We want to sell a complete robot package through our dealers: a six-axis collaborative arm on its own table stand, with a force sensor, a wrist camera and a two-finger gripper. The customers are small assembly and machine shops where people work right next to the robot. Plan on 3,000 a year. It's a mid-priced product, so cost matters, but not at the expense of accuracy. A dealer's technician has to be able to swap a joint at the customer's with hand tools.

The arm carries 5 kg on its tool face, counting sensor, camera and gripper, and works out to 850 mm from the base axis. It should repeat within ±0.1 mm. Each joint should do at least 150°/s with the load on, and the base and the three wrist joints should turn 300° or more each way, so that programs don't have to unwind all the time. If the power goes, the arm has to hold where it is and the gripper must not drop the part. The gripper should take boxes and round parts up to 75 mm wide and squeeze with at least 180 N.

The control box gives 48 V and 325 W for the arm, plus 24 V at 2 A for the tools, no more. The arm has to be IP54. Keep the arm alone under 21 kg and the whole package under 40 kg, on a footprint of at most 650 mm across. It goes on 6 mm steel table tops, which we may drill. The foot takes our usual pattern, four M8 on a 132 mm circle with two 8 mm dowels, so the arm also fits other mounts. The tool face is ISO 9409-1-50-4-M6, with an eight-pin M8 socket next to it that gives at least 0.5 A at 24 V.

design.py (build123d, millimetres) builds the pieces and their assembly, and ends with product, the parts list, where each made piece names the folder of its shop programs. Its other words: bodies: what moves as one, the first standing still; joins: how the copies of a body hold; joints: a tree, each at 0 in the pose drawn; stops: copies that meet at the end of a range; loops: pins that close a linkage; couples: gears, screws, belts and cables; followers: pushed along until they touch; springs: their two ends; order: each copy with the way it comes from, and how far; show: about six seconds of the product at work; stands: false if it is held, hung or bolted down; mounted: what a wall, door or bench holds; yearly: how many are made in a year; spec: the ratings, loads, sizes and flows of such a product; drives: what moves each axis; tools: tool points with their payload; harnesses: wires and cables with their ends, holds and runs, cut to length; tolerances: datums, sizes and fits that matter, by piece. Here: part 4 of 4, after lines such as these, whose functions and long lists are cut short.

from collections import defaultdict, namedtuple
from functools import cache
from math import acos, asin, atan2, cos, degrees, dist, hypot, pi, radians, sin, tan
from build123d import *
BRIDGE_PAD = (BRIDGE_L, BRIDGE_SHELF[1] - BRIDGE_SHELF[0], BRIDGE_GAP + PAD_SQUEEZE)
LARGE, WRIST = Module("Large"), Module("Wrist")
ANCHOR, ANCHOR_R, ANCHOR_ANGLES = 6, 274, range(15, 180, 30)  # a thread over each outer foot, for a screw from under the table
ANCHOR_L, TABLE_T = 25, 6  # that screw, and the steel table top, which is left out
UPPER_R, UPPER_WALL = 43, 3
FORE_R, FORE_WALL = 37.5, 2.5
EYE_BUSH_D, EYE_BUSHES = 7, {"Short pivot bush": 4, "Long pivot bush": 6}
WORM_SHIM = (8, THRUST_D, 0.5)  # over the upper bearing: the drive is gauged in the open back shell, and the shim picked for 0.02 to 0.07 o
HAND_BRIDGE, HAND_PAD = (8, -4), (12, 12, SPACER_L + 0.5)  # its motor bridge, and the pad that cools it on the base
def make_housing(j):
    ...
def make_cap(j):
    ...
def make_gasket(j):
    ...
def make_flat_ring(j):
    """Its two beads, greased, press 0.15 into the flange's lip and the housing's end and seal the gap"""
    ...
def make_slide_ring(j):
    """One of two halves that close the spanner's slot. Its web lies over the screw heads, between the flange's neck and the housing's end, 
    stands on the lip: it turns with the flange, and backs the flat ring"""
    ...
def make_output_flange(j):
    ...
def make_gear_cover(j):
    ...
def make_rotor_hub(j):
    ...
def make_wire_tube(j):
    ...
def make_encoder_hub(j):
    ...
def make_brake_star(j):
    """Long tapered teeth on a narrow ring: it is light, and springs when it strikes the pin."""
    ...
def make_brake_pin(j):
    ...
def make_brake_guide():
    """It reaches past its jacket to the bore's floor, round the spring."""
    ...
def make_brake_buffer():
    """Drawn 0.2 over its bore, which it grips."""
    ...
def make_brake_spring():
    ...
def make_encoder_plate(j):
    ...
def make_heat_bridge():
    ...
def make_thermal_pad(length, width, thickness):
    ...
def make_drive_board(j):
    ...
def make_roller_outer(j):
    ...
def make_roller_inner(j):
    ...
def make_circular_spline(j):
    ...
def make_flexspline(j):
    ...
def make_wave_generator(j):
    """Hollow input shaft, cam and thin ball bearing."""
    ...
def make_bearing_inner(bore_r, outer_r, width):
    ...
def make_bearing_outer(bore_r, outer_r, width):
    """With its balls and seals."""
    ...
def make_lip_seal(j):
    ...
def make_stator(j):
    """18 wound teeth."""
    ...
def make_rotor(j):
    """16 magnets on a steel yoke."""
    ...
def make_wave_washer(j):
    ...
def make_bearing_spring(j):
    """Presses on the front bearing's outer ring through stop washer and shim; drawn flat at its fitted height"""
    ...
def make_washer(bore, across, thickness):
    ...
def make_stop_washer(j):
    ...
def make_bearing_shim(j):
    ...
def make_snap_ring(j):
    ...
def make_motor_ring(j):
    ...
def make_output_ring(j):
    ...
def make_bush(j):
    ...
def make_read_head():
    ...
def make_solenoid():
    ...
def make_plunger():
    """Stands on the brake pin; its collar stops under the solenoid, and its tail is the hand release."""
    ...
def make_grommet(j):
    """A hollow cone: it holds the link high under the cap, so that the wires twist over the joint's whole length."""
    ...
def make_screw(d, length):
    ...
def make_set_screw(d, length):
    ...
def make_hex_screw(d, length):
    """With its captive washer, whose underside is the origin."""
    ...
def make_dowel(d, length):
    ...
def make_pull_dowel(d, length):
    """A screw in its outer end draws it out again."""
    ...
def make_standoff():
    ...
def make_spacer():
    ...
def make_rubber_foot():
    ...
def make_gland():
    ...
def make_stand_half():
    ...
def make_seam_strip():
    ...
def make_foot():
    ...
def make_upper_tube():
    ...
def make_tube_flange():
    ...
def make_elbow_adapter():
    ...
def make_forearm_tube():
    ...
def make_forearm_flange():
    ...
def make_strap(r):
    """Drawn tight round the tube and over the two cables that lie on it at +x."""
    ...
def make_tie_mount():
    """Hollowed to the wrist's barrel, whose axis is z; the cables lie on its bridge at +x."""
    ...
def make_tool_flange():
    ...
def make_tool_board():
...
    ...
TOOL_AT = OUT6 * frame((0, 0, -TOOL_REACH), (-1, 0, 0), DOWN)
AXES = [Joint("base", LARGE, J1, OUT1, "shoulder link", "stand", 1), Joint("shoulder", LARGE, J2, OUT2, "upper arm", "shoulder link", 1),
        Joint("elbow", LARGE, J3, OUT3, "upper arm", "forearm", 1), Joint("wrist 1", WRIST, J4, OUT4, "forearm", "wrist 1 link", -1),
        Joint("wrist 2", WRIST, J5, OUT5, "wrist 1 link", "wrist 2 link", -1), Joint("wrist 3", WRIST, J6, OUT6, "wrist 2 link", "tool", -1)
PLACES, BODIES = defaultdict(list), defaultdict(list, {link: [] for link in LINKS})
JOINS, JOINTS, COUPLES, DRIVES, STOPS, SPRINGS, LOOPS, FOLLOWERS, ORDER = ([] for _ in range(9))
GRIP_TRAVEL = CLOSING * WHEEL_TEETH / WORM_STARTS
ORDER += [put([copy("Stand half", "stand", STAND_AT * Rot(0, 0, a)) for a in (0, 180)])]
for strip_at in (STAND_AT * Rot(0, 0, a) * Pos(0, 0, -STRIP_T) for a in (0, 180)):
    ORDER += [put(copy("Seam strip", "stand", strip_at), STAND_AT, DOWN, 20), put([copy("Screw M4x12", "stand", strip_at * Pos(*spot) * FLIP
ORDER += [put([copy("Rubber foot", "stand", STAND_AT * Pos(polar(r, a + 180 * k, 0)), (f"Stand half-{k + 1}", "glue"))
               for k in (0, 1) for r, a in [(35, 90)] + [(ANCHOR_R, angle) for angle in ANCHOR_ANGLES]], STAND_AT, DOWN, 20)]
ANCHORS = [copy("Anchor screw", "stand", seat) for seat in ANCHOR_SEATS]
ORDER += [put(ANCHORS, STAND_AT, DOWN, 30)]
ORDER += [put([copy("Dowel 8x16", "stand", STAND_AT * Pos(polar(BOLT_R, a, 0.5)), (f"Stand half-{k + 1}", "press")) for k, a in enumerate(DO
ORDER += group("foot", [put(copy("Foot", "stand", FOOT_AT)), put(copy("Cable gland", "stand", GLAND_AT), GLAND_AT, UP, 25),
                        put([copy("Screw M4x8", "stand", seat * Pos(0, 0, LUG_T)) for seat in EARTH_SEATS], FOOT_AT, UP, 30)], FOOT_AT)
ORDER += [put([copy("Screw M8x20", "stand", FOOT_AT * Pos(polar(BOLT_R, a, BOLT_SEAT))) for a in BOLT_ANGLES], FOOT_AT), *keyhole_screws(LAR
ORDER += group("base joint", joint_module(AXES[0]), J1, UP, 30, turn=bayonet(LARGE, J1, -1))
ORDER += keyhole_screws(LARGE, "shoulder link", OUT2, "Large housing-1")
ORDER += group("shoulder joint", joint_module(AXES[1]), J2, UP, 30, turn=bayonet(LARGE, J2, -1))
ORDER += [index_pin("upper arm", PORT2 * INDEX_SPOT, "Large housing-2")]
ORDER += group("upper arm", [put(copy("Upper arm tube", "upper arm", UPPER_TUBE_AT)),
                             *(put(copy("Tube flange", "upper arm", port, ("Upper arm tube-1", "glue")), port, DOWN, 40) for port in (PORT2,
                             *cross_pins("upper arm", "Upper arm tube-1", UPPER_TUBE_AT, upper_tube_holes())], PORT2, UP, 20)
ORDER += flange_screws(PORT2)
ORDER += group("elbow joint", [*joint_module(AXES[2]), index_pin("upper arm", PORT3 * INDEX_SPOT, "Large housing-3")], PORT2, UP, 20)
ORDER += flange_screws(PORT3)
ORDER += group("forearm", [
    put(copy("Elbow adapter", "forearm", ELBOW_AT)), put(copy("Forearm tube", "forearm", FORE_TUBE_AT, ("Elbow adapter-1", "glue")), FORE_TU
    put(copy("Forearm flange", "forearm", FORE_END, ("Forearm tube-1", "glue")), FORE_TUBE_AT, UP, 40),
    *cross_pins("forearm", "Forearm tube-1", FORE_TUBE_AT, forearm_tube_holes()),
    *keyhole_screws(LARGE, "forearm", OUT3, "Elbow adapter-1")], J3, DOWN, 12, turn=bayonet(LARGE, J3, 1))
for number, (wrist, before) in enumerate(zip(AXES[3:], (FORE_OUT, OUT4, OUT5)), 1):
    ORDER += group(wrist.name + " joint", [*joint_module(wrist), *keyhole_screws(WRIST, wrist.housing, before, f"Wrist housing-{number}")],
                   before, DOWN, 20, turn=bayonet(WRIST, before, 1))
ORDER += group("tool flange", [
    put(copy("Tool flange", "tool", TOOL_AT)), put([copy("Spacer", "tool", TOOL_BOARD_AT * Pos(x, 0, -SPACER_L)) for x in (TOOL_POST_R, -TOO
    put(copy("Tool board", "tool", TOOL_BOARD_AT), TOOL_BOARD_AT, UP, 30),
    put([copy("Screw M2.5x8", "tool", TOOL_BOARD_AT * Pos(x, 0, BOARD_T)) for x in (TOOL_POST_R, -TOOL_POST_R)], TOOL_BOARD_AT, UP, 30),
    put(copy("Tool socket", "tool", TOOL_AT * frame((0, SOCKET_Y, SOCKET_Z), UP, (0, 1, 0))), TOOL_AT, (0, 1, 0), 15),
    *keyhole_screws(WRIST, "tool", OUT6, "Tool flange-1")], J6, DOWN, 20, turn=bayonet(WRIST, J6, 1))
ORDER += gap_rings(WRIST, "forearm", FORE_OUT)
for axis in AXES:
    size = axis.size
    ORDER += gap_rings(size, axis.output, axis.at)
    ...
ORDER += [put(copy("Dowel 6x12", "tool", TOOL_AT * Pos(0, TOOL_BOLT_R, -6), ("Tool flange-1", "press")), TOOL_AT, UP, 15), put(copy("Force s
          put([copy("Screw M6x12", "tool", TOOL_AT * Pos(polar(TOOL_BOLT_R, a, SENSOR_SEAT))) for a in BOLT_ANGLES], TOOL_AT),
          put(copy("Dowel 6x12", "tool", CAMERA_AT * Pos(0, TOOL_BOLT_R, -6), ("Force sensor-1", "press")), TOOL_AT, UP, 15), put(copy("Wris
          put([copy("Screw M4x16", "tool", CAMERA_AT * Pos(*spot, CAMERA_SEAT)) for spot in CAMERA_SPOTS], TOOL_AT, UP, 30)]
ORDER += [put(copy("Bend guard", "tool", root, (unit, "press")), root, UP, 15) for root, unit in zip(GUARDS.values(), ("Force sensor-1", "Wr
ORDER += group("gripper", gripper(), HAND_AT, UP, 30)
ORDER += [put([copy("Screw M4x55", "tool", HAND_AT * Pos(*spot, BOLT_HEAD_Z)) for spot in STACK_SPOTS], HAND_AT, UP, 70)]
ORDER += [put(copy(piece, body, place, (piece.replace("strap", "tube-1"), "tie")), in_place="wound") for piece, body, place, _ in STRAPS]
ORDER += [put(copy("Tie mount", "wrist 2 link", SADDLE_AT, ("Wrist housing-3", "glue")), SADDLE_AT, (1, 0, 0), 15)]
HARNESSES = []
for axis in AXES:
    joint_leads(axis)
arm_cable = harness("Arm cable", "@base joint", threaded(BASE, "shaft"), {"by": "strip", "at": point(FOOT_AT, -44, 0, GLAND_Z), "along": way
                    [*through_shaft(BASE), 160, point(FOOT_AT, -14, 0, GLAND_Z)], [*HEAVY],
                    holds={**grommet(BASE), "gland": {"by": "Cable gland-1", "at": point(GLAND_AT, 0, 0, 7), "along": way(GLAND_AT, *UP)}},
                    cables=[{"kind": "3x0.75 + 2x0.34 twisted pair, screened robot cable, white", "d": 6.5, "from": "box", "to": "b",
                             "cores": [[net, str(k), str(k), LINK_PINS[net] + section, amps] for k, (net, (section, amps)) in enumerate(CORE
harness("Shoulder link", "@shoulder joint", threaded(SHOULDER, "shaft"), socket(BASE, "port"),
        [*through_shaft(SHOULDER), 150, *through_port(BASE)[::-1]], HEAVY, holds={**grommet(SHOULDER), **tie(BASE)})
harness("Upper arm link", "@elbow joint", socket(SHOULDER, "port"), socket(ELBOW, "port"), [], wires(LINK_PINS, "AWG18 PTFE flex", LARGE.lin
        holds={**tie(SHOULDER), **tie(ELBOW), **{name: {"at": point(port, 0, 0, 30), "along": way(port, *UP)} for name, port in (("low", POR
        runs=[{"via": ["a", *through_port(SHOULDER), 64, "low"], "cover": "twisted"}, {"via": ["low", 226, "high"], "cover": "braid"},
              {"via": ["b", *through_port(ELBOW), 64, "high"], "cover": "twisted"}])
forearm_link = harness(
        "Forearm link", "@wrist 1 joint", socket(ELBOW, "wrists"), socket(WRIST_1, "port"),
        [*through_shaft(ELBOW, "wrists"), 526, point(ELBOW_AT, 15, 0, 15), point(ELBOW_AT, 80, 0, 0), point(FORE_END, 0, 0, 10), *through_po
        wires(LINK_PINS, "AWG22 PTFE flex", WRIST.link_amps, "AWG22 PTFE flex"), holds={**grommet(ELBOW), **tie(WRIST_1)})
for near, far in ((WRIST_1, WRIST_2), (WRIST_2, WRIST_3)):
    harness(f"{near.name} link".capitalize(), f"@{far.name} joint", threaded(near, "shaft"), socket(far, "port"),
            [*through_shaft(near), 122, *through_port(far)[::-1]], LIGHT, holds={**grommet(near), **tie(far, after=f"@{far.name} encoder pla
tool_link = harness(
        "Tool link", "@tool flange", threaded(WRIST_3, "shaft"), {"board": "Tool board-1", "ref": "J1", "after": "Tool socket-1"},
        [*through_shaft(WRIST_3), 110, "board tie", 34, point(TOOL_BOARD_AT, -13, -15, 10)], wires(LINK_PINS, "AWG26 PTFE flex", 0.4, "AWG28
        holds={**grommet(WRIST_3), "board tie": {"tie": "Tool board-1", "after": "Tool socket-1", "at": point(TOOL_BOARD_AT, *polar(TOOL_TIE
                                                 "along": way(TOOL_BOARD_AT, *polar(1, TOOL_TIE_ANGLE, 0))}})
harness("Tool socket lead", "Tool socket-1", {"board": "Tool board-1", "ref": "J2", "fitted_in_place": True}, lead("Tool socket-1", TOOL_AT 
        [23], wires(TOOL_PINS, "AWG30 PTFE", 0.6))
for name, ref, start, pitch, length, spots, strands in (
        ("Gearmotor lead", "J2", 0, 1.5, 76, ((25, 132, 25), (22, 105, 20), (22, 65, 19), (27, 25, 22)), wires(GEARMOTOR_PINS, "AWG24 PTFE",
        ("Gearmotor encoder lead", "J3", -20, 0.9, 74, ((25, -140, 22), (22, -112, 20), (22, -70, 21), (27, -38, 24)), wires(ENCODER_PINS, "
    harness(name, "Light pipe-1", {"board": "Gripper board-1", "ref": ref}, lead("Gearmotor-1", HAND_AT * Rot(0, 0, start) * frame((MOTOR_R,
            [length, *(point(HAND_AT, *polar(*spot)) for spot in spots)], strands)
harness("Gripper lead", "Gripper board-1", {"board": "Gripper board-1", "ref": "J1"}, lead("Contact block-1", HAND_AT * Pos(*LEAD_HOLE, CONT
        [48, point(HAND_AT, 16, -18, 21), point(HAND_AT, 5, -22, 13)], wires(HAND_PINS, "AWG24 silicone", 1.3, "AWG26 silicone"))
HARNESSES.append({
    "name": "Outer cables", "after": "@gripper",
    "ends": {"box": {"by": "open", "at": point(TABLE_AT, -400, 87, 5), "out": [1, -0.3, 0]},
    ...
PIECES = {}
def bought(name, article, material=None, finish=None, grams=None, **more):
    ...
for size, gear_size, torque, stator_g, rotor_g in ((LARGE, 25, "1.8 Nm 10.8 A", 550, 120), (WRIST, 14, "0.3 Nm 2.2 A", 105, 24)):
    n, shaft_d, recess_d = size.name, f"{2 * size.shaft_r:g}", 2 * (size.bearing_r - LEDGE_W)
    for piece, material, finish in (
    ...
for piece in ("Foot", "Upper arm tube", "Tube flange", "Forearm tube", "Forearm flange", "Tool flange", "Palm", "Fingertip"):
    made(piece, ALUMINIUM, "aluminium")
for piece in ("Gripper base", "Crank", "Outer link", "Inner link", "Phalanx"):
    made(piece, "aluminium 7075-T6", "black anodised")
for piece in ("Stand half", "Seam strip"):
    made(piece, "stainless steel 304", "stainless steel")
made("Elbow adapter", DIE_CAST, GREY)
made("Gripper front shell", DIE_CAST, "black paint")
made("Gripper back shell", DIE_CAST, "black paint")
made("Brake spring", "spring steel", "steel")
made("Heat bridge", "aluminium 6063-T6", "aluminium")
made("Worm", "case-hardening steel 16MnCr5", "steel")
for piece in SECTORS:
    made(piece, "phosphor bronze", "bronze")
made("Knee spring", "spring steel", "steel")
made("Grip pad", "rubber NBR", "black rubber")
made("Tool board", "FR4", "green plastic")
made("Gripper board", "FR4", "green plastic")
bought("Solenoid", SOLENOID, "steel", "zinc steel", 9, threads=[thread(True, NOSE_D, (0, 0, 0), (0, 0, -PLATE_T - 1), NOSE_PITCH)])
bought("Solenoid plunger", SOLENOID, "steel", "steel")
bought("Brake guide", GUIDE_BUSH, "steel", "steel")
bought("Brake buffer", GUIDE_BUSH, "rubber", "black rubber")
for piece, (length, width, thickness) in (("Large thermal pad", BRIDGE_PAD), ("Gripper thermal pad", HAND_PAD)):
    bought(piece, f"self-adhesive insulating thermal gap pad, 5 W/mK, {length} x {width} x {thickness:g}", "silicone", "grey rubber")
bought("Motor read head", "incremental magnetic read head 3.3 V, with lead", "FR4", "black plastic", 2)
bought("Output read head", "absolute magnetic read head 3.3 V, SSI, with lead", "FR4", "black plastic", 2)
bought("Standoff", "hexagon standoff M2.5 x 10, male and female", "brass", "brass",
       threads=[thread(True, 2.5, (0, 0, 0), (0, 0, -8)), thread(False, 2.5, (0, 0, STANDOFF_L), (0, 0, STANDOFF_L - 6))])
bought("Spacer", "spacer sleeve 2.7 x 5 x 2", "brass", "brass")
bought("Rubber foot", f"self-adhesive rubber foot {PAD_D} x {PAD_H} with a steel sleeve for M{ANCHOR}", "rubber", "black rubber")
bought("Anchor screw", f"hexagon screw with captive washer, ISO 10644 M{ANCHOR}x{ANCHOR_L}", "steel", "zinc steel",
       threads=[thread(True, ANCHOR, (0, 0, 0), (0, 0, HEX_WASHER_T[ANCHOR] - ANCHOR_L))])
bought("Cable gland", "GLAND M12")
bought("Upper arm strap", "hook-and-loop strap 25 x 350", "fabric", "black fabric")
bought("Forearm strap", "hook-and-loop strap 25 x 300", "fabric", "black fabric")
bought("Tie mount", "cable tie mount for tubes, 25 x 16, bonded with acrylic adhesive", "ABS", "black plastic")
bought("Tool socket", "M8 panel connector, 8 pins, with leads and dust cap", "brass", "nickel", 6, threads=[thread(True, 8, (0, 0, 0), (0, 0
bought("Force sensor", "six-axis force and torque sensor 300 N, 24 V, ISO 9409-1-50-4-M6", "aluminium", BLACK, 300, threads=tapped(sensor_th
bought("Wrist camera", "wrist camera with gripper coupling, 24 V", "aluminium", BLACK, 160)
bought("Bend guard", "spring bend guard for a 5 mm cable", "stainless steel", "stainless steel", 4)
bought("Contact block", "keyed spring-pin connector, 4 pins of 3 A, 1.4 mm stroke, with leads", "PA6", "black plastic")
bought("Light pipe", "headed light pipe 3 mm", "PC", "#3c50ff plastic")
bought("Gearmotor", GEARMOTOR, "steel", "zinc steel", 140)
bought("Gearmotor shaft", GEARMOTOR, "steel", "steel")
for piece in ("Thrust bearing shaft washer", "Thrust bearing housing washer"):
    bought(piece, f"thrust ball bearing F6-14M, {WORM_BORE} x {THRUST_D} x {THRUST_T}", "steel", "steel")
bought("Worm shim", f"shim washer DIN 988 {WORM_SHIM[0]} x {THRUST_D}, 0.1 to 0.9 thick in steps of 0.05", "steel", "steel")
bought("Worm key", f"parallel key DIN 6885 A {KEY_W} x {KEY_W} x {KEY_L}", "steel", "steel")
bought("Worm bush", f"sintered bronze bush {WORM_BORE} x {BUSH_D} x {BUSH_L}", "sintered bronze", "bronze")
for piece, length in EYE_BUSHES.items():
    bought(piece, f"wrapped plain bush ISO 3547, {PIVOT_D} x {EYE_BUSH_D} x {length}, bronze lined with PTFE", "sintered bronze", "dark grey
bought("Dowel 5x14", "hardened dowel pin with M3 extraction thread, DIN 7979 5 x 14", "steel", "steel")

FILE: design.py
BRIGHT = [f"Screw M{size}" for size in ("3x8", "3x16", "3x25", "3x45", "4x10", "4x12", "4x16")]
for piece in PLACES:
    for kind, standard in (("Screw ", "ISO4762 "), ("Set screw ", "ISO4026 "), ("Dowel ", "ISO2338 ")):
        if piece.startswith(kind) and piece not in PIECES:
            bought(piece, piece.replace(kind, standard), finish="zinc steel" if piece in BRIGHT else None)

SHOW = [{"move": {"base": -25, "shoulder": -22, "elbow": 12, "wrist 1": -9, "wrist 2": 19, "wrist 3": -15}, "seconds": 1.4},
        {"move": {"grip": GRIP_TRAVEL}, "seconds": 0.7},
        {"move": {"shoulder": 8, "elbow": 25, "wrist 1": -25}, "seconds": 0.9},
        {"move": {"base": -110, "wrist 2": -15, "wrist 3": -85}, "seconds": 1.1},
        {"move": {"shoulder": -22, "elbow": 12, "wrist 1": -9, "wrist 2": 19}, "seconds": 0.9},
        {"move": {"grip": 0}, "seconds": 0.7},
        {"move": {axis.name: 0 for axis in AXES}, "seconds": 1.2}]

if __name__ == "__main__":
    def copies(piece, shape):
        return [place * shape for place in PLACES[piece]]

    assembly = Compound(children=[
        *copies("Stand half", make_stand_half()),  # Stand half
        *copies("Seam strip", make_seam_strip()),  # Seam strip
        *copies("Rubber foot", make_rubber_foot()),  # Rubber foot
        *copies("Anchor screw", make_hex_screw(ANCHOR, ANCHOR_L)),  # Anchor screw
        *copies("Foot", make_foot()),  # Foot
        *copies("Cable gland", make_gland()),  # Cable gland
        *copies("Large housing", make_housing(LARGE)),  # Large housing
        *copies("Large cap", make_cap(LARGE)),  # Large cap
        *copies("Large cap gasket", make_gasket(LARGE)),  # Large cap gasket
        *copies("Large flat ring", make_flat_ring(LARGE)),  # Large flat ring
        *copies("Large slide ring", make_slide_ring(LARGE)),  # Large slide ring
        *copies("Large output flange", make_output_flange(LARGE)),  # Large output flange
        *copies("Large gear cover", make_gear_cover(LARGE)),  # Large gear cover
        *copies("Large rotor hub", make_rotor_hub(LARGE)),  # Large rotor hub
        *copies("Large wire tube", make_wire_tube(LARGE)),  # Large wire tube
        *copies("Large encoder hub", make_encoder_hub(LARGE)),  # Large encoder hub
        *copies("Large brake star", make_brake_star(LARGE)),  # Large brake star
        *copies("Large encoder plate", make_encoder_plate(LARGE)),  # Large encoder plate
        *copies("Large drive board", make_drive_board(LARGE)),  # Large drive board
        *copies("Large flexspline", make_flexspline(LARGE)),  # Large flexspline
        *copies("Large wave generator", make_wave_generator(LARGE)),  # Large wave generator
        *copies("Large circular spline", make_circular_spline(LARGE)),  # Large circular spline
        *copies("Large roller outer ring", make_roller_outer(LARGE)),  # Large roller outer ring
        *copies("Large roller inner ring", make_roller_inner(LARGE)),  # Large roller inner ring
        *copies("Large stator", make_stator(LARGE)),  # Large stator
        *copies("Large rotor", make_rotor(LARGE)),  # Large rotor
        *copies("Large lip seal", make_lip_seal(LARGE)),  # Large lip seal
        *copies("Large wave washer", make_wave_washer(LARGE)),  # Large wave washer
        *copies("Large bearing spring", make_bearing_spring(LARGE)),  # Large bearing spring
        *copies("Large stop washer", make_stop_washer(LARGE)),  # Large stop washer
        *copies("Large bearing shim", make_bearing_shim(LARGE)),  # Large bearing shim
        *copies("Large grommet", make_grommet(LARGE)),  # Large grommet
        *copies("Large snap ring", make_snap_ring(LARGE)),  # Large snap ring
        *copies("Large motor encoder ring", make_motor_ring(LARGE)),  # Large motor encoder ring
        *copies("Large output encoder ring", make_output_ring(LARGE)),  # Large output encoder ring
        *copies("Large tube bush", make_bush(LARGE)),  # Large tube bush
        *copies("Large bearing inner ring", make_bearing_inner(LARGE.shaft_r, LARGE.bearing_r, LARGE.bearing_w)),  # Large bearing inner ring
        *copies("Large bearing outer ring", make_bearing_outer(LARGE.shaft_r, LARGE.bearing_r, LARGE.bearing_w)),  # Large bearing outer ring
        *copies("Wrist housing", make_housing(WRIST)),  # Wrist housing
        *copies("Wrist cap", make_cap(WRIST)),  # Wrist cap
        *copies("Wrist cap gasket", make_gasket(WRIST)),  # Wrist cap gasket
        *copies("Wrist flat ring", make_flat_ring(WRIST)),  # Wrist flat ring
        *copies("Wrist slide ring", make_slide_ring(WRIST)),  # Wrist slide ring
        *copies("Wrist output flange", make_output_flange(WRIST)),  # Wrist output flange
        *copies("Wrist gear cover", make_gear_cover(WRIST)),  # Wrist gear cover
        *copies("Wrist rotor hub", make_rotor_hub(WRIST)),  # Wrist rotor hub
        *copies("Wrist wire tube", make_wire_tube(WRIST)),  # Wrist wire tube
        *copies("Wrist encoder hub", make_encoder_hub(WRIST)),  # Wrist encoder hub
        *copies("Wrist brake star", make_brake_star(WRIST)),  # Wrist brake star
        *copies("Wrist encoder plate", make_encoder_plate(WRIST)),  # Wrist encoder plate
        *copies("Wrist drive board", make_drive_board(WRIST)),  # Wrist drive board
        *copies("Wrist flexspline", make_flexspline(WRIST)),  # Wrist flexspline
        *copies("Wrist wave generator", make_wave_generator(WRIST)),  # Wrist wave generator
        *copies("Wrist circular spline", make_circular_spline(WRIST)),  # Wrist circular spline
        *copies("Wrist roller outer ring", make_roller_outer(WRIST)),  # Wrist roller outer ring
        *copies("Wrist roller inner ring", make_roller_inner(WRIST)),  # Wrist roller inner ring
        *copies("Wrist stator", make_stator(WRIST)),  # Wrist stator
        *copies("Wrist rotor", make_rotor(WRIST)),  # Wrist rotor
        *copies("Wrist lip seal", make_lip_seal(WRIST)),  # Wrist lip seal
        *copies("Wrist wave washer", make_wave_washer(WRIST)),  # Wrist wave washer
        *copies("Wrist bearing spring", make_bearing_spring(WRIST)),  # Wrist bearing spring
        *copies("Wrist stop washer", make_stop_washer(WRIST)),  # Wrist stop washer
        *copies("Wrist bearing shim", make_bearing_shim(WRIST)),  # Wrist bearing shim
        *copies("Wrist grommet", make_grommet(WRIST)),  # Wrist grommet
        *copies("Wrist snap ring", make_snap_ring(WRIST)),  # Wrist snap ring
        *copies("Wrist motor encoder ring", make_motor_ring(WRIST)),  # Wrist motor encoder ring
        *copies("Wrist output encoder ring", make_output_ring(WRIST)),  # Wrist output encoder ring
        *copies("Wrist tube bush", make_bush(WRIST)),  # Wrist tube bush
        *copies("Wrist bearing inner ring", make_bearing_inner(WRIST.shaft_r, WRIST.bearing_r, WRIST.bearing_w)),  # Wrist bearing inner ring
        *copies("Wrist bearing outer ring", make_bearing_outer(WRIST.shaft_r, WRIST.bearing_r, WRIST.bearing_w)),  # Wrist bearing outer ring
        *copies("Large brake pin", make_brake_pin(LARGE)),  # Large brake pin
        *copies("Brake pin", make_brake_pin(WRIST)),  # Brake pin
        *copies("Brake spring", make_brake_spring()),  # Brake spring
        *copies("Brake guide", make_brake_guide()),  # Brake guide
        *copies("Brake buffer", make_brake_buffer()),  # Brake buffer
        *copies("Heat bridge", make_heat_bridge()),  # Heat bridge
        *copies("Large thermal pad", make_thermal_pad(*BRIDGE_PAD)),  # Large thermal pad
        *copies("Solenoid", make_solenoid()),  # Solenoid
        *copies("Solenoid plunger", make_plunger()),  # Solenoid plunger
        *copies("Motor read head", make_read_head()),  # Motor read head
        *copies("Output read head", make_read_head()),  # Output read head
        *copies("Standoff", make_standoff()),  # Standoff
        *copies("Upper arm tube", make_upper_tube()),  # Upper arm tube
        *copies("Tube flange", make_tube_flange()),  # Tube flange
        *copies("Elbow adapter", make_elbow_adapter()),  # Elbow adapter
        *copies("Forearm tube", make_forearm_tube()),  # Forearm tube
        *copies("Forearm flange", make_forearm_flange()),  # Forearm flange
        *copies("Upper arm strap", make_strap(UPPER_R)),  # Upper arm strap
        *copies("Forearm strap", make_strap(FORE_R)),  # Forearm strap
        *copies("Tie mount", make_tie_mount()),  # Tie mount
        *copies("Tool flange", make_tool_flange()),  # Tool flange
        *copies("Tool board", make_tool_board()),  # Tool board
        *copies("Tool socket", make_tool_socket()),  # Tool socket
        *copies("Spacer", make_spacer()),  # Spacer
        *copies("Force sensor", make_force_sensor()),  # Force sensor
        *copies("Wrist camera", make_camera()),  # Wrist camera

        *copies("Gripper front shell", make_gripper_shell(True)),  # Gripper front shell
        *copies("Gripper back shell", make_gripper_shell(False)),  # Gripper back shell
        *copies("Gripper base", make_gripper_base()),  # Gripper base
        *copies("Gripper board", make_gripper_board()),  # Gripper board
        *copies("Gripper thermal pad", make_thermal_pad(*HAND_PAD)),  # Gripper thermal pad
        *copies("Bend guard", make_bend_guard()),  # Bend guard
        *copies("Contact block", make_contact_block()),  # Contact block
        *copies("Light pipe", make_light_pipe()),  # Light pipe
        *copies("Gearmotor", make_gearmotor()),  # Gearmotor
        *copies("Gearmotor shaft", make_gearmotor_shaft()),  # Gearmotor shaft
        *copies("Worm", make_worm()),  # Worm
        *copies("Thrust bearing shaft washer", make_thrust_race()),  # Thrust bearing shaft washer
        *copies("Thrust bearing housing washer", make_thrust_seat()),  # Thrust bearing housing washer
        *copies("Palm", make_palm()),  # Palm
        *copies("Worm key", make_key()),  # Worm key
        *copies("Worm shim", make_washer(*WORM_SHIM)),  # Worm shim
        *copies("Worm bush", make_worm_bush()),  # Worm bush
        *copies("Worm sector", make_worm_sector(SECTORS["Worm sector"])),  # Worm sector
        *copies("Left worm sector", make_worm_sector(SECTORS["Left worm sector"])),  # Left worm sector
        *copies("Short pivot bush", make_pivot_bush(EYE_BUSHES["Short pivot bush"])),  # Short pivot bush
        *copies("Long pivot bush", make_pivot_bush(EYE_BUSHES["Long pivot bush"])),  # Long pivot bush
        *copies("Knee spring", make_knee_spring()),  # Knee spring
        *copies("Crank", make_crank()),  # Crank
        *copies("Outer link", make_outer_link()),  # Outer link
        *copies("Inner link", make_inner_link()),  # Inner link
        *copies("Phalanx", make_phalanx()),  # Phalanx
        *copies("Fingertip", make_fingertip()),  # Fingertip
        *copies("Grip pad", make_grip_pad()),  # Grip pad
        *copies("Screw M2x3", make_screw(2, 3)),  # Screw M2x3
        *copies("Screw M2.5x6", make_screw(2.5, 6)),  # Screw M2.5x6
        *copies("Screw M2.5x8", make_screw(2.5, 8)),  # Screw M2.5x8
        *copies("Screw M3x8", make_screw(3, 8)),  # Screw M3x8
        *copies("Screw M3x16", make_screw(3, 16)),  # Screw M3x16
        *copies("Screw M3x25", make_screw(3, 25)),  # Screw M3x25
        *copies("Screw M3x45", make_screw(3, 45)),  # Screw M3x45
        *copies("Screw M4x8", make_screw(4, 8)),  # Screw M4x8
        *copies("Screw M4x10", make_screw(4, 10)),  # Screw M4x10
        *copies("Screw M4x12", make_screw(4, 12)),  # Screw M4x12
        *copies("Screw M4x16", make_screw(4, 16)),  # Screw M4x16
        *copies("Screw M4x20", make_screw(4, 20)),  # Screw M4x20
        *copies("Screw M4x35", make_screw(4, 35)),  # Screw M4x35
        *copies("Screw M4x55", make_screw(4, 55)),  # Screw M4x55
        *copies("Screw M6x12", make_screw(6, 12)),  # Screw M6x12
        *copies("Screw M8x20", make_screw(8, 20)),  # Screw M8x20
        *copies("Hex screw M3x8", make_hex_screw(3, 8)),  # Hex screw M3x8
        *copies("Hex screw M4x10", make_hex_screw(4, 10)),  # Hex screw M4x10
        *copies("Set screw M2x3", make_set_screw(2, 3)),  # Set screw M2x3
        *copies("Set screw M3x5", make_set_screw(3, 5)),  # Set screw M3x5
        *copies("Dowel 2.5x6", make_dowel(2.5, 6)),  # Dowel 2.5x6
        *copies("Dowel 3x6", make_dowel(3, 6)),  # Dowel 3x6
        *copies("Dowel 3x8", make_dowel(3, 8)),  # Dowel 3x8
        *copies("Dowel 3x10", make_dowel(3, 10)),  # Dowel 3x10
        *copies("Dowel 4x14", make_dowel(4, 14)),  # Dowel 4x14
        *copies("Dowel 4x24", make_dowel(4, 24)),  # Dowel 4x24
        *copies("Dowel 5x14", make_pull_dowel(5, 14)),  # Dowel 5x14
        *copies("Dowel 5x22", make_dowel(5, 22)),  # Dowel 5x22
        *copies("Dowel 5x24", make_dowel(5, 24)),  # Dowel 5x24
        *copies("Dowel 5x26", make_dowel(5, 26)),  # Dowel 5x26
        *copies("Dowel 5x30", make_dowel(5, 30)),  # Dowel 5x30
        *copies("Dowel 6x12", make_dowel(6, 12)),  # Dowel 6x12
        *copies("Dowel 8x16", make_dowel(8, 16)),  # Dowel 8x16
    ])

product = {
    "name": "Six-axis collaborative robot arm, 5 kg, with stand and gripper",
    "yearly": 3000,
    "pieces": PIECES,
    "bodies": BODIES,
    "joins": JOINS,
    "joints": JOINTS,
    "stops": STOPS,
    "loops": LOOPS,
    "couples": COUPLES,
    "followers": FOLLOWERS,
    "springs": SPRINGS,
    "drives": DRIVES,
    "tools": [{"on": "Tool flange-1", "at": point(TOOL_AT, 0, 0, 0), "payload_kg": 5}],
    # pivot bushes and drive pin are pressed through crank and sector at once, so each has these two holes reamed in one set-up, to close positions
    "tolerances": {piece: {"features": [{"at": [*hole.at[:2], hole.at[2] - 1], "position": 0.015} for hole in holes[:2]]}
                   for piece, holes in (("Crank", crank_holes()), *((sector, sector_holes()) for sector in SECTORS))},
    "harnesses": HARNESSES,
    "order": ORDER,
    "show": SHOW,
    "stands": False,
    "mounted": ["Stand half-1", "Stand half-2", *ANCHORS],
    # ip: the arm's; the gripper's is 40
    "spec": {"grams": 18400 + 850 + 460 + 14700, "volts": 48, "watts": 325, "ip": 54, "mates": [["Tool flange-1", "PCD 50"], ["Foot-1", "PCD 132"]]},
}
